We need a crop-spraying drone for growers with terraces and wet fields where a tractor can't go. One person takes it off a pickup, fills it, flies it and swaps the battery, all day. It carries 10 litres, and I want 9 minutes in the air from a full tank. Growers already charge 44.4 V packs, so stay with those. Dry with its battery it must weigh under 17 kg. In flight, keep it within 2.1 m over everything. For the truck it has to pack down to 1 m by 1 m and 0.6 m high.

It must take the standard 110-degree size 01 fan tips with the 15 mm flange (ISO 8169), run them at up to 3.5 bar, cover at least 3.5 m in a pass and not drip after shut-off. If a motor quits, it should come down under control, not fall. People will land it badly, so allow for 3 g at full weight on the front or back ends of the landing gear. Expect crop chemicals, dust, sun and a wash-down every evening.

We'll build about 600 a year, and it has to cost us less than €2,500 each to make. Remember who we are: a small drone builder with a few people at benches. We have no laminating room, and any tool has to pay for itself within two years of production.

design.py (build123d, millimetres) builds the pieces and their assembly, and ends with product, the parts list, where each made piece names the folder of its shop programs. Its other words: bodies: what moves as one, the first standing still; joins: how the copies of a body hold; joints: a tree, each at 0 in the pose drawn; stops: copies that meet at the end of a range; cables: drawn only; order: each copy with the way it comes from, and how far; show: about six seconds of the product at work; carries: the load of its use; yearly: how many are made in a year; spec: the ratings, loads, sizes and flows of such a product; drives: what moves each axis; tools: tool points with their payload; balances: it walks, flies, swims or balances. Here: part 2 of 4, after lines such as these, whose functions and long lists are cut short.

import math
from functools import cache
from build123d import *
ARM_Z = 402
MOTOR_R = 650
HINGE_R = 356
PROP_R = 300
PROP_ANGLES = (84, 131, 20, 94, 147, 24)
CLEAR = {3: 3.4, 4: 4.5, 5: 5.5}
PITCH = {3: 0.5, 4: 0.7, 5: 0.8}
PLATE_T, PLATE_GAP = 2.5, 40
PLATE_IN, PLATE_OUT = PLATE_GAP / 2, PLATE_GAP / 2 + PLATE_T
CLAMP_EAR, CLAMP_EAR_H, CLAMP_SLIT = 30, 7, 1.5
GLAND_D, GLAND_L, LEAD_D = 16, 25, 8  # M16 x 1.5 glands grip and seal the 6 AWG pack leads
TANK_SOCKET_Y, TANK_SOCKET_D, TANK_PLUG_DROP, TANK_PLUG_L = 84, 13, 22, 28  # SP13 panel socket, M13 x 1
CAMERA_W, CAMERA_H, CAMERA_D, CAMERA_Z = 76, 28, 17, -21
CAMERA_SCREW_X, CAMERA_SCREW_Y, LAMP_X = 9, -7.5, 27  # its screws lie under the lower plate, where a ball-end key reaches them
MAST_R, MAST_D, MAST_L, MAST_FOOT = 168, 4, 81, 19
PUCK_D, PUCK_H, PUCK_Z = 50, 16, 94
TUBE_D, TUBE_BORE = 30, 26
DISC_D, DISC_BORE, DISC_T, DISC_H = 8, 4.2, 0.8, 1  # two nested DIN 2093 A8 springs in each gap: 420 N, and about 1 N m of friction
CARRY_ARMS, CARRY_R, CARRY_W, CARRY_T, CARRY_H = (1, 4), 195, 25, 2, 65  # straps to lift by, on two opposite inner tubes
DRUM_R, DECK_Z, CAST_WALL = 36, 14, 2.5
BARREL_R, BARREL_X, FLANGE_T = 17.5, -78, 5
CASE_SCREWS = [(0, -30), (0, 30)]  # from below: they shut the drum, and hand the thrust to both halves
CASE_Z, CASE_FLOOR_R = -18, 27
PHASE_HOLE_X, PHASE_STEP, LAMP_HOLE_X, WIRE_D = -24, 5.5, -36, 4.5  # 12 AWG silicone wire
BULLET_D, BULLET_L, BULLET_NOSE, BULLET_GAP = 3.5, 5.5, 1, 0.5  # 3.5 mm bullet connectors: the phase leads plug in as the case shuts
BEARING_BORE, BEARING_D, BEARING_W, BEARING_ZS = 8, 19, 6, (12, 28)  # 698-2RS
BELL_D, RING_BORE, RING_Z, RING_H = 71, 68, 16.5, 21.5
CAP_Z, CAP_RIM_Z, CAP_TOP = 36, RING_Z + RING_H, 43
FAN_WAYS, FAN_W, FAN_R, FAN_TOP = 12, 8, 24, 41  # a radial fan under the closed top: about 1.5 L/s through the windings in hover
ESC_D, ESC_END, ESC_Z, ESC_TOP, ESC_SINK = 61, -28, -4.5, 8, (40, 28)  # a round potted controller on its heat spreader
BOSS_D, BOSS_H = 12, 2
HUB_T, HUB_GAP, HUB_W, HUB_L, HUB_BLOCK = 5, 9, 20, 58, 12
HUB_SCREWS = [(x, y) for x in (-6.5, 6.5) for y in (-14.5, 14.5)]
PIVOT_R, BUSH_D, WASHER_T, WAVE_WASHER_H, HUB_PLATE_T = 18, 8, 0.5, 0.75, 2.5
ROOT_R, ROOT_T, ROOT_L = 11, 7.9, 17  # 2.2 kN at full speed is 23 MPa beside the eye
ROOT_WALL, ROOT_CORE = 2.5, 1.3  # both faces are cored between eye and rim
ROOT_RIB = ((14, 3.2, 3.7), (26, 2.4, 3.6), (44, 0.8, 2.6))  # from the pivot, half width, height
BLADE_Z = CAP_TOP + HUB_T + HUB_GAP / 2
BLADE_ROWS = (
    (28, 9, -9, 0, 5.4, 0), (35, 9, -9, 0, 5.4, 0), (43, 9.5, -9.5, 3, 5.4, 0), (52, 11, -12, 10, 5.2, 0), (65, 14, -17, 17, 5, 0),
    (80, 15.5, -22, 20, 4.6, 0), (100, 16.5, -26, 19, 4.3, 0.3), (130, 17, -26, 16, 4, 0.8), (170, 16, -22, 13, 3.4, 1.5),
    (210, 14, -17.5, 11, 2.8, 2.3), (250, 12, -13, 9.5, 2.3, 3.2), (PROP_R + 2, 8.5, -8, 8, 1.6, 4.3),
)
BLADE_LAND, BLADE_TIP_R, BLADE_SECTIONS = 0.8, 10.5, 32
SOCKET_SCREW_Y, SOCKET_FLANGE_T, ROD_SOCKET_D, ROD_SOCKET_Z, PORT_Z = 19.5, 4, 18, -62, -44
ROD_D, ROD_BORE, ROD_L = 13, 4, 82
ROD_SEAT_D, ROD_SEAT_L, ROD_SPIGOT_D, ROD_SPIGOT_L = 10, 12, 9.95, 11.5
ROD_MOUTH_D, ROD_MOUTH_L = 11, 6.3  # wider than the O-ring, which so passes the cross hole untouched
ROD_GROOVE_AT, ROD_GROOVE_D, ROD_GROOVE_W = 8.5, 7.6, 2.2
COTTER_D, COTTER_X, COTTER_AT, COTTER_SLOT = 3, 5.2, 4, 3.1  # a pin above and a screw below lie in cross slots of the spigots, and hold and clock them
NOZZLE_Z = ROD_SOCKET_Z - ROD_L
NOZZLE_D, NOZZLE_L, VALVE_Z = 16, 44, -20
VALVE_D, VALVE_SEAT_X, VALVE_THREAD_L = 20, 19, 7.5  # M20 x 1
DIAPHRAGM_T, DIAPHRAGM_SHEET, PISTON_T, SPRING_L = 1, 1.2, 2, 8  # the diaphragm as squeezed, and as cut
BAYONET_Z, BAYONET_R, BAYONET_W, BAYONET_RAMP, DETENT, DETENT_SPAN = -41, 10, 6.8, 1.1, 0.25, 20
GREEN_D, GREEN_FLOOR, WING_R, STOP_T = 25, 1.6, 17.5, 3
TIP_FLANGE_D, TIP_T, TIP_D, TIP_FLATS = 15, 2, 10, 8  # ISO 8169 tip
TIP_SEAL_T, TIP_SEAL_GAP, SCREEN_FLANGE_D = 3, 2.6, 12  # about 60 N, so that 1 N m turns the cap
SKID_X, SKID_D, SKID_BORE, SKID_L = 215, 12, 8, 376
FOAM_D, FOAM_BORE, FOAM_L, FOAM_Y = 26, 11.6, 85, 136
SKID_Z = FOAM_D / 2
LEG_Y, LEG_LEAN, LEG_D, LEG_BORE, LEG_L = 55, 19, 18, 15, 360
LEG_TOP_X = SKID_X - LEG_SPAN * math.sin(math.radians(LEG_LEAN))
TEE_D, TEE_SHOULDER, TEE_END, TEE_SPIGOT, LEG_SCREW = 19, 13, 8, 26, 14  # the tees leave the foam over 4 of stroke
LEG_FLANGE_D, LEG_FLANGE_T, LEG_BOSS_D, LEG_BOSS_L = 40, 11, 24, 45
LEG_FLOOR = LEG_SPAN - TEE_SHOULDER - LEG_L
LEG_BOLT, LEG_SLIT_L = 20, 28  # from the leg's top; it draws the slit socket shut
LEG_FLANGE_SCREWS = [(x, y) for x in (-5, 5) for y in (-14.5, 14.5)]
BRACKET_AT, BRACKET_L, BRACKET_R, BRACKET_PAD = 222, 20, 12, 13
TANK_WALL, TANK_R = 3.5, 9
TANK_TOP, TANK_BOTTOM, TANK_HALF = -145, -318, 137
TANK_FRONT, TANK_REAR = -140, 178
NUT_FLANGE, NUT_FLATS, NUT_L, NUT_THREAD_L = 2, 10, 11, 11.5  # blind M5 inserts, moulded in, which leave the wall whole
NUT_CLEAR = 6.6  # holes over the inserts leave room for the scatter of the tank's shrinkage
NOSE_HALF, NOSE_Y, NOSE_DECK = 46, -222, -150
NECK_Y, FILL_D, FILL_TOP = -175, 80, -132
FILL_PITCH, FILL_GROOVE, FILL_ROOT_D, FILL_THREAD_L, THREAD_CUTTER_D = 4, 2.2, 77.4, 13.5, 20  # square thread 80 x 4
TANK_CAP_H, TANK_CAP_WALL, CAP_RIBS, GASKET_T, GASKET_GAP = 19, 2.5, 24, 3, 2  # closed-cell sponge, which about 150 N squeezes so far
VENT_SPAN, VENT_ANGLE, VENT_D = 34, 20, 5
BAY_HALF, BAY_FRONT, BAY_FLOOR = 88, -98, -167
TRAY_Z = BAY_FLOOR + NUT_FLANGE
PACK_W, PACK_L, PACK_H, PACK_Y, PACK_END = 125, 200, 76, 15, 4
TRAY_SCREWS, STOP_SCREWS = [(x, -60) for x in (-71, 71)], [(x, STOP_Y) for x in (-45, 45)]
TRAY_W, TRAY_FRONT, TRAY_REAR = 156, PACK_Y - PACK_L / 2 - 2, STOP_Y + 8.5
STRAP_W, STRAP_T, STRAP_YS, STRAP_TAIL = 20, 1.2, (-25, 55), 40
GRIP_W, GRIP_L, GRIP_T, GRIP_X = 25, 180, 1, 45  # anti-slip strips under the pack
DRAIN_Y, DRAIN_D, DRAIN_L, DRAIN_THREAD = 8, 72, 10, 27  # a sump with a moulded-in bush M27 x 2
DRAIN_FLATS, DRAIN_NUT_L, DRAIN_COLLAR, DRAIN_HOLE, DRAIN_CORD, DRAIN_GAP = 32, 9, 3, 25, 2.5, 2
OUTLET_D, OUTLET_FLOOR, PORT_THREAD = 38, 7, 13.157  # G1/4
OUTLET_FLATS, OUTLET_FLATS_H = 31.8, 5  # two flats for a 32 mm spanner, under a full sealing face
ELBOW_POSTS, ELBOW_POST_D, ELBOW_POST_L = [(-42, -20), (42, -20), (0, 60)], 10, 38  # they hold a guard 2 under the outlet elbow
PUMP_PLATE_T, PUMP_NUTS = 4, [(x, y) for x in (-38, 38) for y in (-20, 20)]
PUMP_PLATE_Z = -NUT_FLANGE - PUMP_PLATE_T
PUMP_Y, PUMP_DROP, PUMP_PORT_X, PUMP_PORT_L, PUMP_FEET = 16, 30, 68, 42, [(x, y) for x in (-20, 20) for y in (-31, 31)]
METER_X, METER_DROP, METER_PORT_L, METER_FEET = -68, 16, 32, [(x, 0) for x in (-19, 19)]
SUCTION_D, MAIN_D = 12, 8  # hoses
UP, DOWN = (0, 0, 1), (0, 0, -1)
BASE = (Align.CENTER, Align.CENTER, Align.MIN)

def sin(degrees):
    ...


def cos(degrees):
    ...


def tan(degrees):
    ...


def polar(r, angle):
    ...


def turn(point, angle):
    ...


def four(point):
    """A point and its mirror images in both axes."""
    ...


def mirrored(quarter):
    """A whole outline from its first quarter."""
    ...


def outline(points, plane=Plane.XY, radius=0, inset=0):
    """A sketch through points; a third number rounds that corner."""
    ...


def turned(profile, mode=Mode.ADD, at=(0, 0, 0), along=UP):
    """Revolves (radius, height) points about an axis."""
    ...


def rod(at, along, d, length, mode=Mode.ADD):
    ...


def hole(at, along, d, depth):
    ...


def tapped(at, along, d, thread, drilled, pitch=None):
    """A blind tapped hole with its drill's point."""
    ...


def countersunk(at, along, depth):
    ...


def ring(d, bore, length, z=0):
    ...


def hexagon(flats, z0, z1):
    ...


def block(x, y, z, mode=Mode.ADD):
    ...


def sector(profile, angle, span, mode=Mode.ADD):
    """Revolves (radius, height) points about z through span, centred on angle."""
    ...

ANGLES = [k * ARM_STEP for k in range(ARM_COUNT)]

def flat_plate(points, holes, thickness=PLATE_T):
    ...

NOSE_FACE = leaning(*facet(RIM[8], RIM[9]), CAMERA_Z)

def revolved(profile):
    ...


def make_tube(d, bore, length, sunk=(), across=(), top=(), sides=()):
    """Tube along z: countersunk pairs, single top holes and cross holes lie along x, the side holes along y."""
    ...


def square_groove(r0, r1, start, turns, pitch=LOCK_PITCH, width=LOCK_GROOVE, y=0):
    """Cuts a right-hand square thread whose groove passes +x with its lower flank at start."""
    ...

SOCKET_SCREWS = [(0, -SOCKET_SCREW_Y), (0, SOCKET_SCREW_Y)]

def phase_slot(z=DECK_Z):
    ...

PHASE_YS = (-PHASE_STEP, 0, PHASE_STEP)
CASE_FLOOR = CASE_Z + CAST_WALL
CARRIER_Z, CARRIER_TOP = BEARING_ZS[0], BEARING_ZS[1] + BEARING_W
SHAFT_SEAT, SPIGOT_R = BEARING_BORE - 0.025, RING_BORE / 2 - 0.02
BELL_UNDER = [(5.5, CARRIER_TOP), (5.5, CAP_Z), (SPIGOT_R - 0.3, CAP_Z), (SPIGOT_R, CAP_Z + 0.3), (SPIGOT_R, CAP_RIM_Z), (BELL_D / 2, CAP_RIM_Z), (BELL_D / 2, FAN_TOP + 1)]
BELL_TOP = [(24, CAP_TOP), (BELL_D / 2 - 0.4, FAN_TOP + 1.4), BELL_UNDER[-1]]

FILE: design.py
def make_bell_cap():
    """Air enters between deck and flux ring, rises through the stator, and is thrown out by the ways under the top."""
    with BuildPart() as cap:
        turned([(SHAFT_SEAT / 2, CARRIER_TOP), *BELL_UNDER[:-1], *reversed(BELL_TOP), (SHAFT_SEAT / 2, CAP_TOP)])
        with BuildSketch(Plane.XY.offset(CAP_Z)):
            with PolarLocations(BELL_D / 2, FAN_WAYS):
                SlotCenterToCenter(BELL_D - 2 * FAN_R, FAN_W)
        extrude(amount=FAN_TOP - CAP_Z, mode=Mode.SUBTRACT)
        for x, y in HUB_SCREWS:
            hole((x, y, CAP_Z), UP, 3, CAP_TOP - CAP_Z)
    return cap.part


SHAFT_END = CARRIER_Z + 0.6  # the washer clamps the inner rings at any width that ISO 492 allows
SHAFT_PROFILE = [(0, SHAFT_END), (BEARING_BORE / 2 - 0.4, SHAFT_END), (BEARING_BORE / 2, SHAFT_END + 0.4), (BEARING_BORE / 2, CAP_TOP), (BOSS_D / 2, CAP_TOP),
                 (BOSS_D / 2, CAP_TOP + BOSS_H - 0.4), (BOSS_D / 2 - 0.4, CAP_TOP + BOSS_H), (0, CAP_TOP + BOSS_H)]


def make_motor_shaft():
    with BuildPart() as shaft:
        turned(SHAFT_PROFILE)
        tapped((0, 0, SHAFT_END), UP, 4, 9, 12)
    return shaft.part


HUB_OUTLINE = mirrored([(HUB_L / 2, HUB_W / 2), (11.5, HUB_W / 2), (11.5, 19.5)])
HUB_CORNERS = [(x, y, 9.5 if abs(x) == HUB_L / 2 else 4) for x, y in HUB_OUTLINE]
PIVOTS = [(PIVOT_R, 0), (-PIVOT_R, 0)]


def make_propeller_hub():
    with BuildPart() as hub:
        extrude(outline(HUB_CORNERS), HUB_T, dir=UP)
        block((-HUB_BLOCK / 2, HUB_BLOCK / 2), (-HUB_W / 2, HUB_W / 2), (HUB_T, HUB_T + HUB_GAP))
        hole((0, 0, 0), UP, BOSS_D + 0.1, BOSS_H + 0.5)
        for x, y in PIVOTS:
            hole((x, y, 0), UP, 4, HUB_T)
        for x, y in HUB_SCREWS:
            countersunk((x, y, HUB_T), DOWN, HUB_T)
    return hub.part


HUB_PLATE_OUTLINE = [(x, y, 9) for x, y in four((HUB_L / 2 + 1, HUB_W / 2 - 0.5))]


def make_hub_plate():
    return flat_plate(HUB_PLATE_OUTLINE, {4.2: PIVOTS}, HUB_PLATE_T)


def even(rows, count):
    """Rows at even steps, on curves that pass through the given ones and never overshoot them."""
    rates = [[(v - u) / (b[0] - a[0]) for u, v in zip(a, b)] for a, b in zip(rows, rows[1:])]
    slopes = [rates[0], *([2 * p * q / (p + q) if p * q > 0 else 0 for p, q in zip(a, b)] for a, b in zip(rates, rates[1:])), rates[-1]]
    out = []
    for i in range(count):
        x = rows[0][0] + (rows[-1][0] - rows[0][0]) * i / (count - 1)
        k = max(j for j in range(len(rows) - 1) if rows[j][0] <= x)
        h = rows[k + 1][0] - rows[k][0]
        t = (x - rows[k][0]) / h
        out.append([(1 + 2 * t) * (1 - t) ** 2 * a + t * (1 - t) ** 2 * h * p + t * t * (3 - 2 * t) * b + t * t * (t - 1) * h * q
                    for a, b, p, q in zip(rows[k], rows[k + 1], slopes[k], slopes[k + 1])])
    return out


def chord_point(row, y, lift=0):
    """A point at y along a blade section's chord, and lift over it."""
    r, _, _, pitch, _, rise = row
    return Vector(r - PIVOT_R, y, rise + y * tan(pitch) + lift)


def blade_section(row):
    r, lead, trail, _, thick, _ = row
    wing = min(max((r - 35) / 45, 0), 1)  # from the oval neck to the aerofoil
    swell = [oval + wing * (foil - oval) for oval, foil in zip((0, 0.6, 0.9, 1, 0.9, 0.6, 0), (0, 0.62, 0.97, 0.93, 0.58, 0.22, 0))]
    ys = [lead + (trail - lead) * f for f in (0, 0.08, 0.26, 0.5, 0.74, 0.92, 1)]
    share = 0.5 + 0.35 * wing
    back, face = ([chord_point(row, y, way * (BLADE_LAND / 2 + s * part * (thick - BLADE_LAND))) for y, s in zip(ys, swell)] for way, part in ((1, share), (-1, 1 - share)))
    spline = lambda points: Edge.make_spline(points, parameters=[0, 0.1, 0.28, 0.5, 0.73, 0.91, 1])
    return Face(Wire([spline(back), Edge.make_line(back[-1], face[-1]), spline(face), Edge.make_line(face[0], back[0])]))


ROOT_OUTLINE = [(-ROOT_R, -ROOT_R, ROOT_R - 0.1), (ROOT_L, -ROOT_R, 5.5), (ROOT_L, ROOT_R, 5.5), (-ROOT_R, ROOT_R, ROOT_R - 0.1)]
EYE_D, EYE_WEB = BUSH_D + 0.2, 2.4


@cache
def make_blade_ccw(drilled=True):
    """It is filled through a web in its eye, which is drilled away: the eye has neither gate scar nor weld line."""
    with BuildPart() as blade:
        loft([blade_section(row) for row in even(BLADE_ROWS, BLADE_SECTIONS)])
        tip = PROP_R - PIVOT_R - BLADE_TIP_R
        with BuildSketch():
            with Locations((tip + 15, 0)):
                Rectangle(30, 40)
            with Locations((tip, 0)):
                Circle(BLADE_TIP_R, mode=Mode.SUBTRACT)
        extrude(amount=20, both=True, mode=Mode.SUBTRACT)
        extrude(outline(ROOT_OUTLINE), ROOT_T / 2, both=True, taper=2)
        for side in (1, -1):
            with BuildSketch(Plane.XY.offset(side * ROOT_T / 2)):
                add(outline(ROOT_OUTLINE))
                offset(amount=-ROOT_WALL)
                Circle(BUSH_D / 2 + ROOT_WALL, mode=Mode.SUBTRACT)
            extrude(amount=-side * ROOT_CORE, mode=Mode.SUBTRACT)
        loft([outline([(w, 0), (w / 2, h), (-w / 2, h), (-w, 0)], Plane.YZ.offset(x)) for x, w, h in ROOT_RIB], ruled=True)
        if drilled:
            Hole(EYE_D / 2)
        else:
            for side in (1, -1):
                turned([(0, EYE_WEB / 2), (EYE_D / 2 - 0.5, EYE_WEB / 2), (EYE_D / 2 - 0.3, ROOT_T / 2), (0, ROOT_T / 2)], Mode.SUBTRACT, along=(0, 0, side))
    return blade.part


def make_blade_cw(drilled=True):
    with BuildPart() as blade:
        add(mirror(make_blade_ccw(drilled), Plane.XZ, mode=Mode.PRIVATE))
    return blade.part


# ---------------------------------------------------------------- drop nozzle
ROD_SOCKET_L, ROD_PIN_L, ROD_PIN_HOLE = CASE_Z - ROD_SOCKET_Z, 12, COTTER_D - 0.05
PORT_AT, PORT_X, SOCKET_WEB, RIB_W = PORT_Z - CASE_Z, -12, -20, 8.4


def socket_room(mode):
    """Open at the top, and dry: it only keeps the walls even."""
    turned([(0, 0), (6.8, 0), (6.5, SOCKET_WEB), (0, SOCKET_WEB)], mode)
    extrude(outline([(PORT_X + 2, -2.3), (-4, -2.3), (-4, 2.3), (PORT_X + 2, 2.3)], radius=0.8), -SOCKET_WEB + 1.5, dir=DOWN, taper=0.6, mode=mode)


def socket_bore(mode):
    turned([(0, SOCKET_WEB - 2.5), (4.3, SOCKET_WEB - 2.5), (4.5, -ROD_SOCKET_L), (0, -ROD_SOCKET_L)], mode)


def rod_seat(z, way, cotter):
    """The drilled seat for a spigot of the rod, and the cross hole for its cotter."""
    r, mouth = ROD_SEAT_D / 2, ROD_MOUTH_D / 2
    turned([(0, 0), (mouth, 0), (mouth, ROD_MOUTH_L), (r, ROD_MOUTH_L + 0.6 * (mouth - r)), (r, ROD_SEAT_L), (0, ROD_SEAT_L + 0.6 * r)], Mode.SUBTRACT, (0, 0, z), (0, 0, way))
    hole((COTTER_X, -10, z + way * COTTER_AT), (0, 1, 0), cotter, 20)


def make_rod_socket(drilled=True):
    """Hangs from z = 0; the liquid enters its bore by the port in the rib."""
    r = ROD_SOCKET_D / 2
    with BuildPart() as socket:
        with BuildSketch():
            SlotOverall(2 * SOCKET_SCREW_Y + 10, 20, rotation=90)
        extrude(amount=-SOCKET_FLANGE_T, taper=2)
        turned([(0, -1), (r, -1), (r - 0.6, -ROD_SOCKET_L), (0, -ROD_SOCKET_L)])
        extrude(outline([(PORT_X - 0.3, -RIB_W / 2 - 0.3), (-4, -RIB_W / 2 - 0.3), (-4, RIB_W / 2 + 0.3), (PORT_X - 0.3, RIB_W / 2 + 0.3)]), 4.3 - PORT_AT, dir=DOWN, taper=0.66)
        socket_room(Mode.SUBTRACT)
        socket_bore(Mode.SUBTRACT)
        for x, y in SOCKET_SCREWS:
            hole((x, y, 0), DOWN, CLEAR[3], SOCKET_FLANGE_T)
        hole((PORT_X - 1, 0, PORT_AT), (1, 0, 0), 5 if drilled else 5 - PITCH[5], 1 - PORT_X)
        if drilled:
            rod_seat(-ROD_SOCKET_L, 1, ROD_PIN_HOLE)
    return socket.part


def rod_end(way):
    r, collar, step = ROD_SPIGOT_D / 2, (ROD_SPIGOT_D + ROD_MOUTH_D - ROD_SEAT_D) / 2, ROD_MOUTH_L - 0.3
    steps = [(ROD_D / 2, 0), (collar, 0), (collar, step), (r, step + 0.3), (r, ROD_SPIGOT_L - 0.8), (r - 0.5, ROD_SPIGOT_L), (ROD_BORE / 2, ROD_SPIGOT_L)]
    return [(radius, way * z) for radius, z in steps]


ROD_PROFILE = [*reversed(rod_end(-1)), *((r, z + ROD_L) for r, z in rod_end(1))]
# shoulder, way, slots: three above and two below set a nozzle in steps of 60 degrees, so that one rod suits every arm
ROD_ENDS = ((ROD_L, 1, (0, 120, 240)), (0, -1, (0, 180)))
COTTER_FLOOR = COTTER_X - COTTER_D / 2


def make_drop_rod():
    with BuildPart() as drop:
        turned(ROD_PROFILE)
        for shoulder, way, slots in ROD_ENDS:
            with BuildPart(mode=Mode.SUBTRACT):
                ring(ROD_D, ROD_GROOVE_D, ROD_GROOVE_W, shoulder + way * ROD_GROOVE_AT - ROD_GROOVE_W / 2)
            with Locations((0, 0, shoulder + way * COTTER_AT)), PolarLocations(COTTER_X, len(slots)):
                Box(COTTER_D, ROD_D, COTTER_SLOT, mode=Mode.SUBTRACT)
    return drop.part


# the cores of the nozzle body, as (radius, depth)
OUTLET_CORE = [(0, 0), (SCREEN_FLANGE_D / 2 + 0.1, 0), (SCREEN_FLANGE_D / 2 + 0.1, 1), (5.2, 1), (5, 13), (4.6, 14), (4.4, NOZZLE_L + VALVE_Z + 2), (0, NOZZLE_L + VALVE_Z + 2)]
VALVE_RING_CORE = [(3, 0), (7.5, 0), (7.3, VALVE_SEAT_X - 8), (5.8, VALVE_SEAT_X - 6), (3.3, VALVE_SEAT_X - 6)]
VALVE_PIN_CORE = [(0, 0), (1.6, 0), (1.4, VALVE_SEAT_X), (0, VALVE_SEAT_X)]
FEED_CORE = [(0, 0), (1.3, 0), (1.1, VALVE_SEAT_X), (0, VALVE_SEAT_X)]
FEED_Z = VALVE_Z + 5.6
INBOARD = (-1, 0, 0)


def inlet_core(mode):
    turned([(0, 0), (4.5, 0), (4.2, 1.5 - FEED_Z), (0, 1.5 - FEED_Z)], mode, along=DOWN)


def outlet_core(mode):
    turned(OUTLET_CORE, mode, (0, 0, -NOZZLE_L))


def valve_cores(mode):
    """The ring room round the seat, the seat's bore to the outlet, and the feed from the inlet."""
    for profile, z in ((VALVE_RING_CORE, VALVE_Z), (VALVE_PIN_CORE, VALVE_Z), (FEED_CORE, FEED_Z)):
        turned(profile, mode, (-VALVE_SEAT_X, 0, z), (1, 0, 0))


def make_nozzle_body(drilled=True):
    r = NOZZLE_D / 2
    with BuildPart() as nozzle:
        turned([(0, 0), (r, 0), (r, -10.5), (r - 1.5, -12.5), (r - 1.5, -29), (r + 1, -31), (r + 1, -33), (r - 0.2, -33.5), (r - 0.2, -NOZZLE_L), (0, -NOZZLE_L)])
        turned([(0, 0), (5, 0), (6, 3), (VALVE_D / 2, 8), (VALVE_D / 2, VALVE_SEAT_X - 1.4), (VALVE_D / 2 - 0.7, VALVE_SEAT_X - 0.6),
                (VALVE_D / 2 - 0.7, VALVE_SEAT_X), (0, VALVE_SEAT_X)], at=(0, 0, VALVE_Z), along=INBOARD)
        with BuildPart():  # two lugs, with a ramp at each side
            half = [(BAYONET_W / 2, -NOZZLE_L), (BAYONET_W / 2, BAYONET_Z - BAYONET_RAMP), (0.7, BAYONET_Z)]
            extrude(outline([*half, *((-y, z) for y, z in reversed(half))], Plane.YZ), BAYONET_R + 1, both=True)
            rod((0, 0, -NOZZLE_L), UP, 2 * BAYONET_R, NOZZLE_L, Mode.INTERSECT)
        turned([(0, -r), (3.5, -r), (3.7, 0), (3.5, r), (0, r)], at=(COTTER_X, 0, -COTTER_AT), along=(0, 1, 0))
        inlet_core(Mode.SUBTRACT)
        outlet_core(Mode.SUBTRACT)
        valve_cores(Mode.SUBTRACT)
        for side in (1, -1):
            hole((COTTER_X, side * r, -COTTER_AT), (0, -side, 0), 2, 4.5)
        if drilled:
            rod_seat(0, -1, COTTER_SLOT)
    return nozzle.part


VALVE_CAP_DEPTH, VALVE_TAP_END = VALVE_THREAD_L - 0.5, -0.6
SPRING_FLOOR = DIAPHRAGM_T + PISTON_T + SPRING_L
VALVE_CAP_INSIDE = [(0, SPRING_FLOOR), (5.2, SPRING_FLOOR), (5.4, DIAPHRAGM_T + 1.5), (7.3, DIAPHRAGM_T + 0.8), (7.4, DIAPHRAGM_T),
                    (VALVE_D / 2 - 0.5, DIAPHRAGM_T), (VALVE_D / 2 - 0.42, -VALVE_CAP_DEPTH)]


def make_valve_cap(threaded=True):
    """Along z, with the valve's seat at z = 0."""
    r, low = VALVE_D / 2, -VALVE_CAP_DEPTH
    with BuildPart() as cap:
        turned([(r + 2.2, low), (r + 2, 3.2), (7.6, 4), (7.2, SPRING_FLOOR + 2, 1), (0, SPRING_FLOOR + 2), *VALVE_CAP_INSIDE])
        with Locations((0, 0, low)), PolarLocations(r + 2.1, 8):
            Cone(1.6, 1.3, 2.5 - low, align=BASE)
        hole((0, 0, SPRING_FLOOR), UP, 1.5, 2)  # vents the spring's room
        if threaded:
            hole((0, 0, low), UP, VALVE_D, VALVE_TAP_END - low)
    return cap.part


DIAPHRAGM_D = VALVE_D - 1.4


def make_diaphragm():
    with BuildPart() as disc:
        Cylinder(DIAPHRAGM_D / 2, DIAPHRAGM_SHEET, align=BASE)
    return disc.part


SPRING_D, SPRING_WIRE = 8, 0.7


def make_valve_spring():
    with BuildPart() as spring:
        ring(SPRING_D, SPRING_D - 2 * SPRING_WIRE, SPRING_L)
    return spring.part


GREEN_Z = -NOZZLE_L - TIP_SEAL_GAP - TIP_T - GREEN_FLOOR
LEDGE_Z, LEDGE_SPAN = BAYONET_Z - GREEN_Z, 70
GREEN_TOP, STOP_FACE = LEDGE_Z + 2, BAYONET_W / 2 + 0.2


def green_windows(mode):
    """The room under each ledge, and the notch in it."""
    for angle in (0, 180):
        with BuildSketch() as window:
            Circle(BAYONET_R + 0.55)
            Circle(7.6, mode=Mode.SUBTRACT)
            Polygon((0, 0), *(polar(20, angle + side * (LEDGE_SPAN / 2 + 1)) for side in (-1, 1)), align=None, mode=Mode.INTERSECT)
            with Locations(polar(STOP_FACE + 5, angle - 90)):
                Rectangle(30, 10, mode=Mode.SUBTRACT)
        extrude(window.sketch, LEDGE_Z - DETENT, taper=0.8, mode=mode)
        sector([(7.8, LEDGE_Z - 1), (BAYONET_R + 0.3, LEDGE_Z - 1), (BAYONET_R + 0.3, LEDGE_Z), (7.8, LEDGE_Z)], angle, DETENT_SPAN, mode)


def make_nozzle_cap():
    """A quarter-turn cap: two ledges climb the ramps of the body's lugs, which the seal presses into their notches.
    A wall behind each notch ends the turn, and a slot in the floor takes the tip's flats."""
    r, inner, top = GREEN_D / 2, BAYONET_R + 0.3, GREEN_TOP
    with BuildPart() as cap:
        turned([(0, 0), (r - 0.5, 0), (r, top), (inner + 0.2, top), (inner, LEDGE_Z), (inner - 0.2, GREEN_FLOOR), (0, GREEN_FLOOR)])
        with BuildSketch():
            Circle(TIP_D / 2 + 0.2)
            Rectangle(GREEN_D, TIP_FLATS + 0.15, mode=Mode.INTERSECT)
        extrude(amount=GREEN_FLOOR, mode=Mode.SUBTRACT)
        for angle in (0, 180):
            sector([(8.2, LEDGE_Z - DETENT), (inner + 1, LEDGE_Z - DETENT), (inner + 1, top), (8.3, top)], angle, LEDGE_SPAN)
            wall = [(7.7, 0.4 - STOP_FACE), (4.9, -STOP_FACE - STOP_T), (9.3, -STOP_FACE - STOP_T), (inner + 0.8, 0.4 - STOP_FACE)]
            extrude(outline([turn(p, angle) for p in wall], Plane.XY.offset(GREEN_FLOOR)), top - GREEN_FLOOR, dir=UP, taper=0.8)
            wing = [(2.6, r - 1.5), (1.5, WING_R, 1), (-1.5, WING_R, 1), (-2.6, r - 1.5)]
            extrude(outline([(*turn(p[:2], angle), *p[2:]) for p in wing], Plane.XY.offset(top)), top, dir=DOWN, taper=1.5)
        green_windows(Mode.SUBTRACT)
    return cap.part


# ---------------------------------------------------------------- landing gear
LEG_TILT = Rot(0, -LEG_LEAN, 0)
LEG_SOCKET_PROFILE = [(0, 8), (LEG_FLANGE_D / 2, 8), (LEG_FLANGE_D / 2, -LEG_FLANGE_T), (LEG_BOSS_D / 2, -LEG_FLANGE_T), (LEG_BOSS_D / 2, 0.5 - LEG_BOSS_L),
                      (LEG_BOSS_D / 2 - 0.5, -LEG_BOSS_L), (LEG_D / 2 + 0.55, -LEG_BOSS_L), (LEG_D / 2 + 0.05, 0.5 - LEG_BOSS_L), (LEG_D / 2 + 0.05, -LEG_FLOOR), (0, -LEG_FLOOR)]
MITRE = Plane(LEG_TILT.inverse())
LEG_SOCKET_SCREW = -LEG_FLOOR - LEG_BOLT


def make_leg_socket():
    """Along the leg; the slanted face lies against the lower plate."""
    with BuildPart() as socket:
        turned(LEG_SOCKET_PROFILE)
        split(bisect_by=MITRE, keep=Keep.BOTTOM)
        for x, y in LEG_FLANGE_SCREWS:
            hole(MITRE.from_local_coords((x, y, 0)), -MITRE.z_dir, 4, 16)
        hole((0, -LEG_BOSS_D, LEG_SOCKET_SCREW), (0, 1, 0), 4.1, 2 * LEG_BOSS_D)
        block((-LEG_BOSS_D, LEG_BOSS_D), (-CLAMP_SLIT / 2, CLAMP_SLIT / 2), (-LEG_BOSS_L, LEG_SLIT_L - LEG_BOSS_L), Mode.SUBTRACT)
    return socket.part


TEE_PROFILE = [(0, -TEE_END), (3.5, -TEE_END), (TEE_D / 2, 4 - TEE_END), (TEE_D / 2, TEE_SHOULDER), (LEG_BORE / 2 - 0.05, TEE_SHOULDER),
               (LEG_BORE / 2 - 0.05, TEE_SHOULDER + TEE_SPIGOT - 1), (LEG_BORE / 2 - 1, TEE_SHOULDER + TEE_SPIGOT), (0, TEE_SHOULDER + TEE_SPIGOT)]


def make_skid_tee():
    with BuildPart() as tee:
        turned(TEE_PROFILE)
        hole((0, -TEE_D, 0), (0, 1, 0), SKID_D + 0.1, 2 * TEE_D)
        hole((0, -TEE_D, TEE_SHOULDER + LEG_SCREW), (0, 1, 0), 3, 2 * TEE_D)
        hole((0, 0, 0), INBOARD, 4, TEE_D)
    return tee.part


def make_skid():
    return make_tube(SKID_D, SKID_BORE, SKID_L)


def make_skid_sleeve():
    return make_tube(FOAM_D, FOAM_BORE, FOAM_L)


def bracket_profile():
    half = [(BRACKET_R, 5.5, 3), (5.5, BRACKET_R, 9), (-5.5, BRACKET_R, 9), (-BRACKET_PAD, 7, 2)]
    return [*half, *((x, -y, r) for x, y, r in reversed(half))]


def make_tank_bracket():
    with BuildPart() as bracket:
        extrude(outline(bracket_profile()), BRACKET_L, dir=UP)
        Hole(LEG_D / 2 + 0.1)
        hole((-20, 0, BRACKET_L / 2), (1, 0, 0), CLEAR[5], 40)
    return bracket.part


# ---------------------------------------------------------------- tank
def flank_x(z):
    """The tank's upper flanks run beside the legs."""
    return LEG_TOP_X + (-PLATE_OUT - z) * tan(LEG_LEAN) - (BRACKET_PAD + NUT_FLANGE) / cos(LEG_LEAN)


TANK_WAIST = TANK_TOP - (TANK_HALF - flank_x(TANK_TOP)) / tan(LEG_LEAN)
TANK_SECTION = [(flank_x(TANK_TOP), TANK_TOP), (TANK_HALF, TANK_WAIST), (TANK_HALF - 1, -250), (116, -284), (58, TANK_BOTTOM)]
TANK_SIDE = [(-114, TANK_TOP), (TANK_FRONT, TANK_WAIST), (TANK_FRONT + 1, -240), (-66, TANK_BOTTOM), (118, TANK_BOTTOM), (TANK_REAR - 1, -265), (TANK_REAR, TANK_WAIST), (TANK_REAR - 10, TANK_TOP)]
TANK_PLAN = [(150, -78), (72, TANK_FRONT - 6), (-72, TANK_FRONT - 6), (-150, -78), (-150, 132), (-100, 188), (100, 188), (150, 132)]
NOSE_SIDE = [(-90, NOSE_DECK), (NOSE_Y, NOSE_DECK), (NOSE_Y, -182), (-90, -262)]
NOSE_PLAN = [(NOSE_HALF, -80), (NOSE_HALF, -203), (24, NOSE_Y - 1), (-24, NOSE_Y - 1), (-NOSE_HALF, -203), (-NOSE_HALF, -80)]
TANK_MOUTH, BRACKET_Z = FILL_D - 16, SKID_Z - ARM_Z + BRACKET_AT * cos(LEG_LEAN)


def rounded_hull(views, inset):
    """What lies within all the views, with every edge rounded."""
    with BuildPart() as hull:
        for k, (points, plane) in enumerate(views):
            extrude(outline(points, plane, inset=TANK_R), 400, both=True, mode=Mode.INTERSECT if k else Mode.ADD)
    return hull.part.solid().offset_3d(None, TANK_R - inset, kind=Kind.ARC)


@cache
def tank_body(inset=0):
    """The tank as a solid, less inset all round."""
    section = [*TANK_SECTION, *((-x, z) for x, z in reversed(TANK_SECTION))]
    bay = [(-BAY_HALF, BAY_FRONT), (BAY_HALF, BAY_FRONT), (BAY_HALF, 220), (-BAY_HALF, 220)]
    with BuildPart() as tank:
        add(rounded_hull([(section, Plane.XZ), (TANK_SIDE, Plane.YZ), (TANK_PLAN, Plane.XY)], inset))
        add(rounded_hull([(NOSE_SIDE, Plane.YZ), (NOSE_PLAN, Plane.XY)], inset))
        fillet(tank.edges(Select.NEW), 4 + inset)
        with BuildPart(mode=Mode.SUBTRACT) as cutter:
            extrude(outline(bay, Plane.XY.offset(BAY_FLOOR - inset), 10 + inset, -inset), 40, dir=UP, taper=-8)
            fillet(cutter.faces().sort_by(Axis.Z)[0].edges(), 4 + inset)
        fillet(tank.edges(Select.NEW), 6 - inset)
        rod((0, NECK_Y, NOSE_DECK - 8), UP, FILL_D - 2 * inset, FILL_TOP - NOSE_DECK + 8 - inset)
        fillet(tank.edges(Select.NEW), 0.5 + inset)
        rod((0, DRAIN_Y, TANK_BOTTOM + 8), DOWN, DRAIN_D - 2 * inset, DRAIN_L + 8 - inset)
        fillet(tank.edges(Select.NEW), 1 + inset)
        fillet(tank.faces().sort_by(Axis.Z)[0].edges(), 5 - inset)
    return tank.part


FLANK_NUTS = [Plane((s * flank_x(z), y, z), z_dir=(s * cos(LEG_LEAN), 0, sin(LEG_LEAN)))
              for z in [BRACKET_Z - (BRACKET_PAD + NUT_FLANGE) * sin(LEG_LEAN)] for s in (1, -1) for y in (-s * LEG_Y, s * LEG_Y)]
SLOPE_FOOT, SLOPE_HEAD = (Vector(0, *p) for p in TANK_SIDE[4:6])
SLOPE = Plane((SLOPE_FOOT + SLOPE_HEAD) / 2, x_dir=(1, 0, 0), z_dir=Vector(1, 0, 0).cross(SLOPE_HEAD - SLOPE_FOOT))
TANK_NUTS = [*FLANK_NUTS, *(Plane((x, y, BAY_FLOOR)) for x, y in TRAY_SCREWS + STOP_SCREWS), *(Plane(SLOPE.from_local_coords((x, y, 0)), z_dir=-SLOPE.z_dir) for x, y in PUMP_NUTS),
             *(Plane((x, y, TANK_BOTTOM), z_dir=DOWN) for x, y in ELBOW_POSTS)]
DRAIN_SEAT = Plane((0, DRAIN_Y, TANK_BOTTOM - DRAIN_L), z_dir=DOWN)


def insert_body(flats, length):
    """What the wall grows round: a hexagon against turning, with a groove against pulling out."""
    with BuildPart() as body:
        hexagon(flats, -length, 0)
        with BuildPart(mode=Mode.SUBTRACT):
            ring(2 * flats, flats - 1, 3, -length / 2 - 2)
    return body.part


TANK_INSERTS = [*((seat, NUT_FLATS, NUT_L) for seat in TANK_NUTS), (DRAIN_SEAT, DRAIN_FLATS, DRAIN_NUT_L)]


def insert_boss(flats, length):
    """The wall over an insert."""
    with BuildPart() as boss:
        with BuildSketch():
            RegularPolygon(flats / 2, 6, major_radius=False, rotation=30)
            offset(amount=TANK_WALL)
        extrude(amount=-length - TANK_WALL)
        fillet(boss.faces().sort_by(Axis.Z)[0].edges(), TANK_WALL - 0.3)
        split(bisect_by=Plane.XY.offset(-1), keep=Keep.BOTTOM)
    return boss.part


FILL_GROOVE_START = FILL_TOP - FILL_THREAD_L


def make_tank(cut=True):
    with BuildPart() as tank:
        add(tank_body())
        add(tank_body(TANK_WALL), mode=Mode.SUBTRACT)
        add([Location(seat) * insert_boss(*size) for seat, *size in TANK_INSERTS])
        fillet(tank.edges(Select.NEW), 1.5)
        add([Location(seat) * insert_body(*size) for seat, *size in TANK_INSERTS], mode=Mode.SUBTRACT)
        if cut:
            hole((0, NECK_Y, FILL_TOP), DOWN, TANK_MOUTH, TANK_WALL + 1)
            hole(DRAIN_SEAT.origin, UP, DRAIN_HOLE, DRAIN_NUT_L + TANK_WALL)
            square_groove(FILL_ROOT_D / 2, FILL_D / 2 + 0.5, FILL_GROOVE_START, 4, FILL_PITCH, FILL_GROOVE, NECK_Y)
            hole((FILL_ROOT_D / 2 + THREAD_CUTTER_D / 2 - 0.02, NECK_Y, FILL_GROOVE_START + 0.03), UP, THREAD_CUTTER_D, FILL_GROOVE - 0.06)  # the thread's run-out
    return tank.part


VENTS = [polar(VENT_SPAN / 2, VENT_ANGLE), polar(-VENT_SPAN / 2, VENT_ANGLE)]
CAP_BORE, CAP_ROOT_D, CAP_RELIEF = FILL_ROOT_D + 0.4, FILL_D + 0.5, (-4.5, -1.2)
CAP_GROOVE_START = FILL_PITCH / 2 - FILL_THREAD_L - GASKET_GAP
TANK_CAP_INSIDE = [(0, 0), (CAP_BORE / 2, 0), (CAP_BORE / 2 + 0.12, CAP_GROOVE_START + 1.2), (CAP_ROOT_D / 2 + 0.05, CAP_GROOVE_START + 1.2), (CAP_ROOT_D / 2 + 0.1, TANK_CAP_WALL - TANK_CAP_H)]


def make_tank_cap(threaded=True):
    """Its inner roof is at z = 0."""
    r, low = FILL_D / 2, TANK_CAP_WALL - TANK_CAP_H
    with BuildPart() as cap:
        turned([(r + TANK_CAP_WALL + 0.1, low), (r + TANK_CAP_WALL - 0.4, TANK_CAP_WALL, 2), (0, TANK_CAP_WALL), *TANK_CAP_INSIDE])
        with Locations((0, 0, low)), PolarLocations(r + TANK_CAP_WALL - 0.4, CAP_RIBS):
            Cone(1.8, 1.3, -low - 1, align=BASE)
        hole((*VENTS[0], 0), UP, VENT_D, TANK_CAP_WALL)
        rod((*VENTS[1], 0), UP, VENT_D, TANK_CAP_WALL + 2)
        if threaded:
            hole((0, 0, CAP_RELIEF[0]), UP, CAP_ROOT_D + 0.1, CAP_RELIEF[1] - CAP_RELIEF[0])
            square_groove(CAP_BORE / 2 - 0.2, CAP_ROOT_D / 2, CAP_GROOVE_START - FILL_PITCH, 3.2, FILL_PITCH, FILL_GROOVE)
    return cap.part


CAP_GASKET = (CAP_BORE + 0.08, TANK_MOUTH)


def make_cap_gasket():
    return make_tube(*CAP_GASKET, GASKET_T)


def make_vent_plug():
    """A tethered plug with a pinhole that lets air into the tank."""
    with BuildPart() as plug:
        with BuildSketch():
            Rectangle(VENT_SPAN, 5)
            with Locations((VENT_SPAN / 2, 0), (-VENT_SPAN / 2, 0)):
                Circle(7.5)
        extrude(amount=1.5)
        r, under = VENT_D / 2, -TANK_CAP_WALL
        turned([(0, 0), (r + 0.1, 0), (r + 0.1, under), (r + 0.4, under - 0.4), (r - 0.3, under - 2), (0, under - 2)], at=(VENT_SPAN / 2, 0, 0))
        turned([(0, 1), (4.5, 1), (4, 3.5), (0, 3.5)], at=(VENT_SPAN / 2, 0, 0))
        hole((VENT_SPAN / 2, 0, under - 2), UP, 1.5, 9)
        hole((-VENT_SPAN / 2, 0, 0), UP, VENT_D - 0.3, 2)
    return plug.part


STRAINER_D, OUTLET_DEPTH, OUTLET_RELIEF = 18, 11, 3
OUTLET_BORE, OUTLET_NECK_R = STRAINER_D - 0.09, DRAIN_THREAD / 2 - 1.6
OUTLET_PROFILE = [(PORT_THREAD / 2, -OUTLET_FLOOR), (OUTLET_D / 2 - 1, -OUTLET_FLOOR), (OUTLET_D / 2, 1 - OUTLET_FLOOR), (OUTLET_D / 2, 0), (OUTLET_NECK_R, 0),
                  (OUTLET_NECK_R, OUTLET_RELIEF), (DRAIN_THREAD / 2, OUTLET_RELIEF), (DRAIN_THREAD / 2, OUTLET_DEPTH - 1), (DRAIN_THREAD / 2 - 1, OUTLET_DEPTH),
                  (OUTLET_BORE / 2, OUTLET_DEPTH), (OUTLET_BORE / 2, OUTLET_RELIEF), (PORT_THREAD / 2, OUTLET_RELIEF)]


def make_tank_outlet():
    with BuildPart() as outlet:
        turned(OUTLET_PROFILE)
        with BuildSketch(Plane.XY.offset(-OUTLET_FLOOR)), PolarLocations(OUTLET_FLATS / 2, 2):
            Rectangle(OUTLET_D - OUTLET_FLATS, OUTLET_D, align=(Align.MIN, Align.CENTER))
        extrude(amount=OUTLET_FLATS_H, mode=Mode.SUBTRACT)
    return outlet.part

def tray_outline():
    """Notched at both edges for the straps."""
    side = [(TRAY_W / 2, TRAY_FRONT, 6)]
    for y in STRAP_YS:
        side += [(TRAY_W / 2, y - 15, 3), (PACK_W / 2, y - 15, 3.5), (PACK_W / 2, y + 15, 3.5), (TRAY_W / 2, y + 15, 3)]
    side += [(TRAY_W / 2, TRAY_REAR, 6)]
    return [*side, *((-x, y, r) for x, y, r in reversed(side))]


TRAY_HOLES = {NUT_CLEAR: TRAY_SCREWS + STOP_SCREWS, 50: [(0, PACK_Y + y) for y in (-60, 0, 60)]}


def make_battery_tray():
    return flat_plate(tray_outline(), TRAY_HOLES)


PUMP_PLATE_OUTLINE = [(x, PUMP_Y + y, 6) for x, y in ((METER_X - 26, -13), (-48, -46), (48, -46), (48, 39), (-48, 39), (METER_X - 26, 13))]
PUMP_SCREWS = [(x, PUMP_Y + y) for x, y in PUMP_FEET] + [(METER_X + x, PUMP_Y + y) for x, y in METER_FEET]
PUMP_PLATE_HOLES = {NUT_CLEAR: PUMP_NUTS, 3: PUMP_SCREWS, 40: [(0, PUMP_Y)]}


def make_pump_plate():
    return flat_plate(PUMP_PLATE_OUTLINE, PUMP_PLATE_HOLES, PUMP_PLATE_T)


ELBOW_GUARD_OUTLINE = [(x, y, 8) for x, y in ((-51, -29), (51, -29), (51, -11), (9, 69), (-9, 69), (-51, -11))]


def make_elbow_guard():
    return flat_plate(ELBOW_GUARD_OUTLINE, {NUT_CLEAR: ELBOW_POSTS})


# ---------------------------------------------------------------- bought parts
def make_screw(head, d, length):
    """ISO 7380 button, ISO 4762 cap, ISO 10642 countersunk, or ISO 4026 set screw."""
    r, tip = d / 2, [(d * 0.38, -length), (0, -length)]
    heads = {"button": [(0, 0.55 * d), (0.38 * d, 0.55 * d), (0.86 * d, 0.22 * d), (0.95 * d, 0.08 * d), (0.95 * d, 0), (r, 0)],
             "cap": [(0, d), (0.83 * d, d), (0.915 * d, 0.9 * d), (0.915 * d, 0), (r, 0)], "sunk": [(0, 0), (1.12 * d, 0), (r, -0.62 * d)], "set": [(0, 0), (r, 0)]}
    with BuildPart() as screw:
        turned([*heads[head], (r, 0.12 * d - length), *tip])
        with BuildSketch(Plane.XY.offset(heads[head][0][1])):
            RegularPolygon({"cap": 0.42, "set": 0.25}.get(head, 0.32) * d, 6, major_radius=False)
        extrude(amount=-0.4 * d, mode=Mode.SUBTRACT)
    return screw.part


def make_box(x, y, z, radius=3):
    with BuildPart() as box:
        with BuildSketch():
            RectangleRounded(x, y, radius)
        extrude(amount=z)
    return box.part


def make_pin(d, length):
    return revolved([(0, 0), (d / 2 - 0.4, 0), (d / 2, 0.4), (d / 2, length - 0.4), (d / 2 - 0.4, length), (0, length)])


def make_hinge_spring():
    """Two nested disc springs at their free height."""
    return revolved([(DISC_D / 2, 0), (DISC_D / 2, DISC_T), (DISC_BORE / 2, DISC_H), (DISC_BORE / 2, DISC_H - DISC_T)])


def make_nut(d, flats, height, collar=0):
    with BuildPart() as nut:
        hexagon(flats, 0, height)
        if collar:
            turned([(0, height), (flats / 2 - 0.2, height), (flats / 2 - 0.7, height + collar), (0, height + collar)])
        Hole(d / 2)
    return nut.part


def make_gland():
    with BuildPart() as gland:
        turned([(0, -8), (GLAND_D / 2, -8), (GLAND_D / 2, 0), (7.6, 0), (7.6, 5.5), (10.6, 5.5), (10.6, 19), (7.6, GLAND_L), (0, GLAND_L)])
        hexagon(19, 0, 3.5)
        Hole(LEAD_D / 2)
    return gland.part


TANK_SOCKET_L, TANK_SOCKET_H = 9, 6


def make_tank_socket():
    r = TANK_SOCKET_D / 2
    return revolved([(0, -TANK_SOCKET_L), (r, -TANK_SOCKET_L), (r, 0), (9.5, 0), (9.5, 3), (7.5, 3), (7.5, TANK_SOCKET_H), (0, TANK_SOCKET_H)])


def make_tank_plug():
    with BuildPart() as plug:
        turned([(0, TANK_SOCKET_H), (9.4, TANK_SOCKET_H), (9.4, 15), (7, 15), (7, TANK_PLUG_DROP + 7, 3), (0, TANK_PLUG_DROP + 7)])
        turned([(0, 0), (6, 0), (6, TANK_PLUG_L - 4), (4, TANK_PLUG_L), (0, TANK_PLUG_L)], at=(0, 0, TANK_PLUG_DROP), along=(1, 0, 0))
    return plug.part


def make_o_ring(bore, cord):
    with BuildPart() as seal:
        Torus((bore + cord) / 2, cord / 2)
    return seal.part


def make_grommet(d, bore):
    """For a hole of diameter d in a centre plate."""
    r = d / 2
    return revolved([(bore / 2, -2), (r + 2, -2), (r + 2, 0), (r, 0), (r, PLATE_T), (r + 0.8, PLATE_T), (r - 0.5, PLATE_T + 2), (bore / 2, PLATE_T + 2)])


TIE_EYE, TIE_EYE_R = LEG_D / 2 + 4.4, 4.3


def make_cable_tie():
    """Round a leg and the hose or leads beside it."""
    with BuildPart() as tie:
        with BuildSketch():
            for grow, mode in ((1, Mode.ADD), (0, Mode.SUBTRACT)):
                leg, eye = LEG_D / 2 + grow, TIE_EYE_R + grow
                lean = math.degrees(math.acos((leg - eye) / TIE_EYE))
                (a, b), (c, d) = polar(leg, lean), polar(eye, lean)
                with BuildLine():
                    ThreePointArc((a, b), (-leg, 0), (a, -b))
                    Line((a, -b), (TIE_EYE + c, -d))
                    ThreePointArc((TIE_EYE + c, -d), (TIE_EYE + eye, 0), (TIE_EYE + c, d))
                    Line((TIE_EYE + c, d), (a, b))
                make_face(mode=mode)
        extrude(amount=1.8, both=True)
        block((TIE_EYE + TIE_EYE_R + 0.5, TIE_EYE + TIE_EYE_R + 4.5), (-2.5, 2.5), (-2.5, 2.5))
    return tie.part


def make_tank_nut():
    with BuildPart() as nut:
        add(insert_body(NUT_FLATS, NUT_L))
        rod((0, 0, 0), UP, NUT_FLATS + 2, NUT_FLANGE)
        hole((0, 0, NUT_FLANGE), DOWN, 5, NUT_THREAD_L)
    return nut.part


def make_drain_bush():
    """The outlet's flange stops on its collar, which houses the O-ring."""
    with BuildPart() as bush:
        add(insert_body(DRAIN_FLATS, DRAIN_NUT_L))
        rod((0, 0, 0), UP, OUTLET_D, DRAIN_COLLAR)
        hole((0, 0, DRAIN_COLLAR), DOWN, DRAIN_THREAD + 2 * DRAIN_CORD + 0.6, DRAIN_GAP)
        Hole(DRAIN_THREAD / 2)
    return bush.part


def make_speed_controller():
    """A block under the deck's slot holds the phase sockets. Its adhesive cures in the shut case, so that the pins align it."""
    mouth, r = DECK_Z - CAST_WALL - BULLET_GAP, BULLET_D / 2
    with BuildPart() as controller:
        with BuildSketch(Plane.XY.offset(ESC_Z)):
            Circle(ESC_D / 2)
            with Locations((ESC_END, 0)):
                Rectangle(10, ESC_D, align=(Align.MAX, Align.CENTER), mode=Mode.SUBTRACT)
            with Locations(*CASE_SCREWS):
                Circle(5.2, mode=Mode.SUBTRACT)
        extrude(amount=ESC_TOP - ESC_Z)
        with BuildSketch(Plane.XY.offset(CASE_FLOOR)):
            RectangleRounded(*ESC_SINK, 3)
        extrude(amount=ESC_Z - CASE_FLOOR)
        extrude(phase_slot(mouth), mouth - ESC_TOP, dir=DOWN)
        for y in PHASE_YS:
            turned([(0, 0), (r + 0.5, 0), (r, -0.5), (r, -BULLET_L), (0, -BULLET_L)], Mode.SUBTRACT, at=(PHASE_HOLE_X, y, mouth))
    return controller.part


FC_SIZE, FC_PAD, FC_PORT_Z, FC_PORT_X = (54, 40, 15), 3, 6, 21
FC_MOTOR_PORTS = [FC_SIZE[0] / 2 if angle % 180 == 0 else FC_SIZE[1] / 2 / sin(60) for angle in ANGLES]


def make_flight_controller():
    """With a keyed socket for each lead."""
    edge = FC_SIZE[1] / 2
    with BuildPart() as controller:
        add(make_box(*FC_SIZE))
        ports = [*(polar(r, angle) for r, angle in zip(FC_MOTOR_PORTS, ANGLES)), (0, edge), (0, -edge), (-FC_PORT_X, edge), (FC_PORT_X, edge)]
        with Locations(*((x, y, FC_PORT_Z) for x, y in ports)):
            Box(5, 5, 4.5)
    return controller.part


def make_unit_lamp():
    with BuildPart() as lamp:
        block((LAMP_HOLE_X - 18, LAMP_HOLE_X + 3), (-7, 7), (-28, -15))
        chamfer(lamp.faces().sort_by(Axis.Z)[0].edges(), 4)
        hole((-60, 0, 0), (1, 0, 0), 2 * BARREL_R, 30)
    return lamp.part


def make_puck():
    r = PUCK_D / 2
    return revolved([(0, MAST_FOOT + MAST_L - PUCK_Z), (MAST_D / 2 + 0.05, MAST_FOOT + MAST_L - PUCK_Z), (MAST_D / 2 + 0.05, -4), (5, -4), (6, 0), (r - 3, 0, 2), (r, 5, 2),
                     (r - 2, PUCK_H - 4, 4), (r - 8, PUCK_H - 1.5), (r - 8.5, PUCK_H), (0, PUCK_H)])


def make_camera():
    """Its back lies on the nose at z = 0."""
    with BuildPart() as camera:
        with BuildSketch():
            RectangleRounded(CAMERA_W, CAMERA_H, 8)
        extrude(amount=CAMERA_D - 3)
        chamfer(camera.faces().sort_by(Axis.Z)[-1].edges(), 1.5)
        with BuildSketch():
            RectangleRounded(32, CAMERA_H + 2, 3)
        extrude(amount=CAMERA_D)
        rod((0, -3, CAMERA_D), UP, 13, 2)
        hole((0, -3, CAMERA_D + 1), UP, 9, 1)
        for side in (1, -1):
            hole((side * LAMP_X, -3, CAMERA_D - 5), UP, 14, 2)
            hole((side * CAMERA_SCREW_X, CAMERA_SCREW_Y, 0), UP, 3, 8)
    return camera.part


def make_camera_lamp():
    return revolved([(0, 0), (7, 0), (7, 3), (4, 5, 3), (0, 5)])


def make_pack_end():
    """A ribbed end plate; it faces along z."""
    with BuildPart() as end:
        with BuildSketch():
            RectangleRounded(PACK_W, PACK_H, 4)
        extrude(amount=PACK_END)
        with BuildSketch(Plane.XY.offset(PACK_END)):
            with Locations((0, -6)):
                Rectangle(PACK_W - 8, 56)
                with GridLocations(0, 17, 1, 3):
                    Rectangle(PACK_W, 2.5, mode=Mode.SUBTRACT)
                with Locations(*((x, 0) for x in (-48, -36, 0, 36, 48))):
                    Rectangle(2, 60, mode=Mode.SUBTRACT)
                with GridLocations(36, 0, 2, 1):
                    Rectangle(2, 12, mode=Mode.SUBTRACT)
                for x, y in four((28, 17)):
                    with Locations((x, y)):
                        Rectangle(34, 2, rotation=math.copysign(50, x * y), mode=Mode.SUBTRACT)
        extrude(amount=-2, mode=Mode.SUBTRACT)
    return end.part


def make_strap():
    """414 go round pack and tray; the rest turns through the buckle, and 150 of it lie back on the hook side."""
    x, y = PACK_W / 2 + STRAP_T, (PACK_H + GRIP_T + PLATE_T) / 2 + STRAP_T
    lap = [(16 - x, y - 0.5), (x - 0.5, y - 0.5), (x - 0.5, y - STRAP_TAIL), (x + STRAP_T, y - STRAP_TAIL), (x + STRAP_T, y + STRAP_T, 2), (16 - x, y + STRAP_T)]
    with BuildPart() as strap:
        with BuildSketch():
            RectangleRounded(2 * x, 2 * y, STRAP_T + 0.1)
            Rectangle(2 * (x - STRAP_T), 2 * (y - STRAP_T), mode=Mode.SUBTRACT)
        extrude(amount=STRAP_W / 2, both=True)
        extrude(outline(lap), STRAP_W / 2, both=True)
        block((8 - x, 16 - x), (y - 0.5, y + 2), (-STRAP_W / 2 - 2, STRAP_W / 2 + 2))
    return strap.part


def make_carry_strap():
    """Round an arm's tube, with room for a gloved hand over it."""
    def loop(grow):
        r, top = TUBE_D / 2 + grow, CARRY_H + grow
        half = (top + r / sin(30)) * tan(30)
        return [(0, -r / sin(30), r), (half, top, 8 + grow), (-half, top, 8 + grow)]

    (y0, z0), (y1, z1) = polar(TUBE_D / 2 + CARRY_T, -30), polar(40, 60)
    with BuildPart() as carry:
        extrude(outline(loop(CARRY_T), Plane.YZ), CARRY_W / 2, both=True)
        with Locations(Plane((0, y0 + y1, z0 + z1), x_dir=(0, *polar(1, 60)), z_dir=(0, *polar(1, -30)))):  # the buckle
            Box(16, CARRY_W + 6, 5)
        extrude(outline(loop(0), Plane.YZ), CARRY_W, both=True, mode=Mode.SUBTRACT)
    return carry.part


def make_fitting(length, *ports):
    """A push-in fitting: a barrel with a collet for each (way, hose diameter)."""
    size = max(d for _, d in ports)
    with BuildPart() as fitting:
        Box(size + 3, size + 3, size + 3)
        fillet(fitting.edges(), 1)
        for way, d in ports:
            r = d / 2
            turned([(0, r), (r, r), (r, r + 2), (r + 2, r + 3), (r + 2, length - 3), (r + 0.8, length - 3), (r + 0.8, length - 1.5), (r + 2, length - 1.5), (r + 2, length), (0, length)], along=way)
        Box(size - 1, size - 1, size - 1, mode=Mode.SUBTRACT)
        for way, d in ports:
            hole((0, 0, 0), way, d - 2, length)
    return fitting.part


def push_in_port(at, along, d, length, depth):
    """A barrel with a collet for a hose of diameter d, which goes in 14; the passage is depth long."""
    r = d / 2
    turned([(0, 0), (r + 2.5, 0), (r + 2.5, length - 3), (r + 1, length - 3), (r + 1, length - 1.5), (r + 2.5, length - 1.5), (r + 2.5, length), (0, length)], at=at, along=along)
    turned([(0, length - depth), (r * 0.75, length - depth), (r * 0.75, length - 14), (r, length - 14), (r, length), (0, length)], Mode.SUBTRACT, at, along)


ELBOW_DROP, ELBOW_L = 9.5, 26


def make_outlet_elbow():
    with BuildPart() as elbow:
        rod((0, 0, 0), UP, PORT_THREAD, 8)
        rod((0, 0, 0), DOWN, 18, ELBOW_DROP + 8)
        push_in_port((0, 0, -ELBOW_DROP), (1, 0, 0), SUCTION_D, ELBOW_L, ELBOW_L)
        hole((0, 0, 8), DOWN, 9.5, ELBOW_DROP + 13)
    return elbow.part


BARB_L = 9


def make_hose_barb():
    return revolved([(1.3, -7), (2.5, -7), (2.5, 0), (4, 0), (4, 3), (2.1, 3), (2.1, 6), (2.5, 6), (2, BARB_L), (1.3, BARB_L)])


def make_strainer(d, flange, length, collar, nose=0):
    """A slotted thimble on a flange; its collar is a push fit in the bore."""
    with BuildPart() as strainer:
        turned([(d / 2 - 1, 0), (flange / 2, 0), (flange / 2, 1), (collar / 2, 1), (collar / 2, 4), (d / 2, 4), (d / 2, length), (0, length), (0, length - 1), (d / 2 - 1, length - 1)])
        if nose:
            ring(d, d - 2, nose, -nose)
        with Locations((0, 0, 5)), PolarLocations(d / 2, 8):
            Box(4, d / 8, length - 7, align=BASE, mode=Mode.SUBTRACT)
    return strainer.part


def make_spray_tip():
    """Its fan spreads along x, as its flats do."""
    with BuildPart() as tip:
        turned([(2.5, TIP_T), (TIP_FLANGE_D / 2, TIP_T), (TIP_FLANGE_D / 2, 0), (TIP_D / 2, 0), (TIP_D / 2, -6), (3.5, -8), (0.4, -8), (0.4, -5.5), (2.5, -4)])
        block((-6, 6), (-0.6, 0.6), (-8, -6.5), Mode.SUBTRACT)
        for side in (1, -1):
            block((-6, 6), sorted((side * TIP_FLATS / 2, side * TIP_D)), (-8, 0), Mode.SUBTRACT)
    return tip.part


def make_pump():
    """Hangs from z = 0 by its foot: bearing housing and diaphragm head, with the stub that the rotor runs on."""
    axis = (0, 0, -PUMP_DROP)
    with BuildPart() as pump:
        block((-25, 25), (-36, 36), (-4, 0))
        block((0, 25), (-12, 12), (-10, -2))
        turned([(0, -30), (17, -30), (17, -2), (24, -2), (24, 50), (26, 50), (26, 80), (22, 83), (0, 83)], at=axis, along=(1, 0, 0))
        for side, d in ((-1, SUCTION_D), (1, MAIN_D)):
            push_in_port((PUMP_PORT_X, 0, -PUMP_DROP), (0, side, 0), d, PUMP_PORT_L, 24)
        for x, y in PUMP_FEET:
            hole((x, y, 0), DOWN, CLEAR[3], 4)
    return pump.part


def make_pump_rotor():
    return revolved([(0, -40), (20, -40), (22, -38), (22, -3), (17.1, -3), (17.1, -30.1), (0, -30.1)])


def make_flow_meter():
    with BuildPart() as meter:
        block((-23, 23), (-6, 6), (-4, 0))
        rod((0, 0, -3), DOWN, 30, 24)
        for side in (1, -1):
            push_in_port((0, 0, -METER_DROP), (0, side, 0), MAIN_D, METER_PORT_L, METER_PORT_L)
        for x, y in METER_FEET:
            hole((x, y, 0), DOWN, CLEAR[3], 4)
    return meter.part


# ---------------------------------------------------------------- where everything stands
def facing(at, way):
    return Location(Plane(at, z_dir=way))


def point(place, *at):
    return [round(v, 3) for v in (place * Pos(*at)).position]


def way(place, *direction):
    return [round(v, 5) for v in (place * Pos(*direction)).position - place.position]


BODY = Pos(0, 0, ARM_Z)
OUT, IN, FLIP = Rot(0, 90, 0), Rot(0, -90, 0), Rot(180, 0, 0)
ARMS = [BODY * Rot(0, 0, a) for a in ANGLES]
HINGES = [arm * Pos(HINGE_R, 0, 0) for arm in ARMS]
MOTORS = [arm * Pos(MOTOR_R, 0, 0) for arm in ARMS]
ROTORS = [motor * Rot(0, 0, prop - arm) for motor, prop, arm in zip(MOTORS, PROP_ANGLES, ANGLES)]
BLADES = [rotor * Rot(0, 0, a) * Pos(PIVOT_R, 0, BLADE_Z) for rotor in ROTORS for a in (0, 180)]
FAN_TURNS = [(90 - a) % 180 - 90 for a in ANGLES]  # every fan lies across the line of flight, with the valve toward the centre line
NOZZLES = [motor * Pos(0, 0, NOZZLE_Z) * Rot(0, 0, a) for motor, a in zip(MOTORS, FAN_TURNS)]
RODS = [nozzle * Rot(0, 0, 180 * bool(a)) for nozzle, a in zip(NOZZLES, FAN_TURNS)]
VALVES = [nozzle * Pos(-VALVE_SEAT_X, 0, VALVE_Z) * IN for nozzle in NOZZLES]
SIDES = [Rot(0, 0, 0), Rot(0, 0, 180)]
SKIDS = [side * Pos(SKID_X, 0, SKID_Z) for side in SIDES]
LEGS = [skid * Pos(0, y, 0) * LEG_TILT for skid in SKIDS for y in (-LEG_Y, LEG_Y)]
MAST = ARMS[0] * Pos(MAST_R, 0, 0)
NOSE = BODY * Location(NOSE_FACE)
FILLER = BODY * Pos(0, NECK_Y, FILL_TOP + GASKET_GAP)
OUTLET = BODY * Pos(0, DRAIN_Y, TANK_BOTTOM - DRAIN_L - DRAIN_COLLAR)
PUMP_PLATE = BODY * Location(SLOPE) * Pos(0, 0, PUMP_PLATE_Z)
PUMP = PUMP_PLATE * Pos(0, PUMP_Y, 0)
METER = PUMP * Pos(METER_X, 0, 0)
PACK = BODY * Pos(0, PACK_Y, TRAY_Z + PLATE_T + GRIP_T)
PACK_ENDS = [PACK * side * Pos(0, PACK_END - PACK_L / 2, PACK_H / 2) * Rot(90, 0, 0) for side in SIDES]
CROSSES = [BODY * side * Pos(112, 0, -52) for side in SIDES]
TEE = BODY * Pos(METER_X, -38, -329)
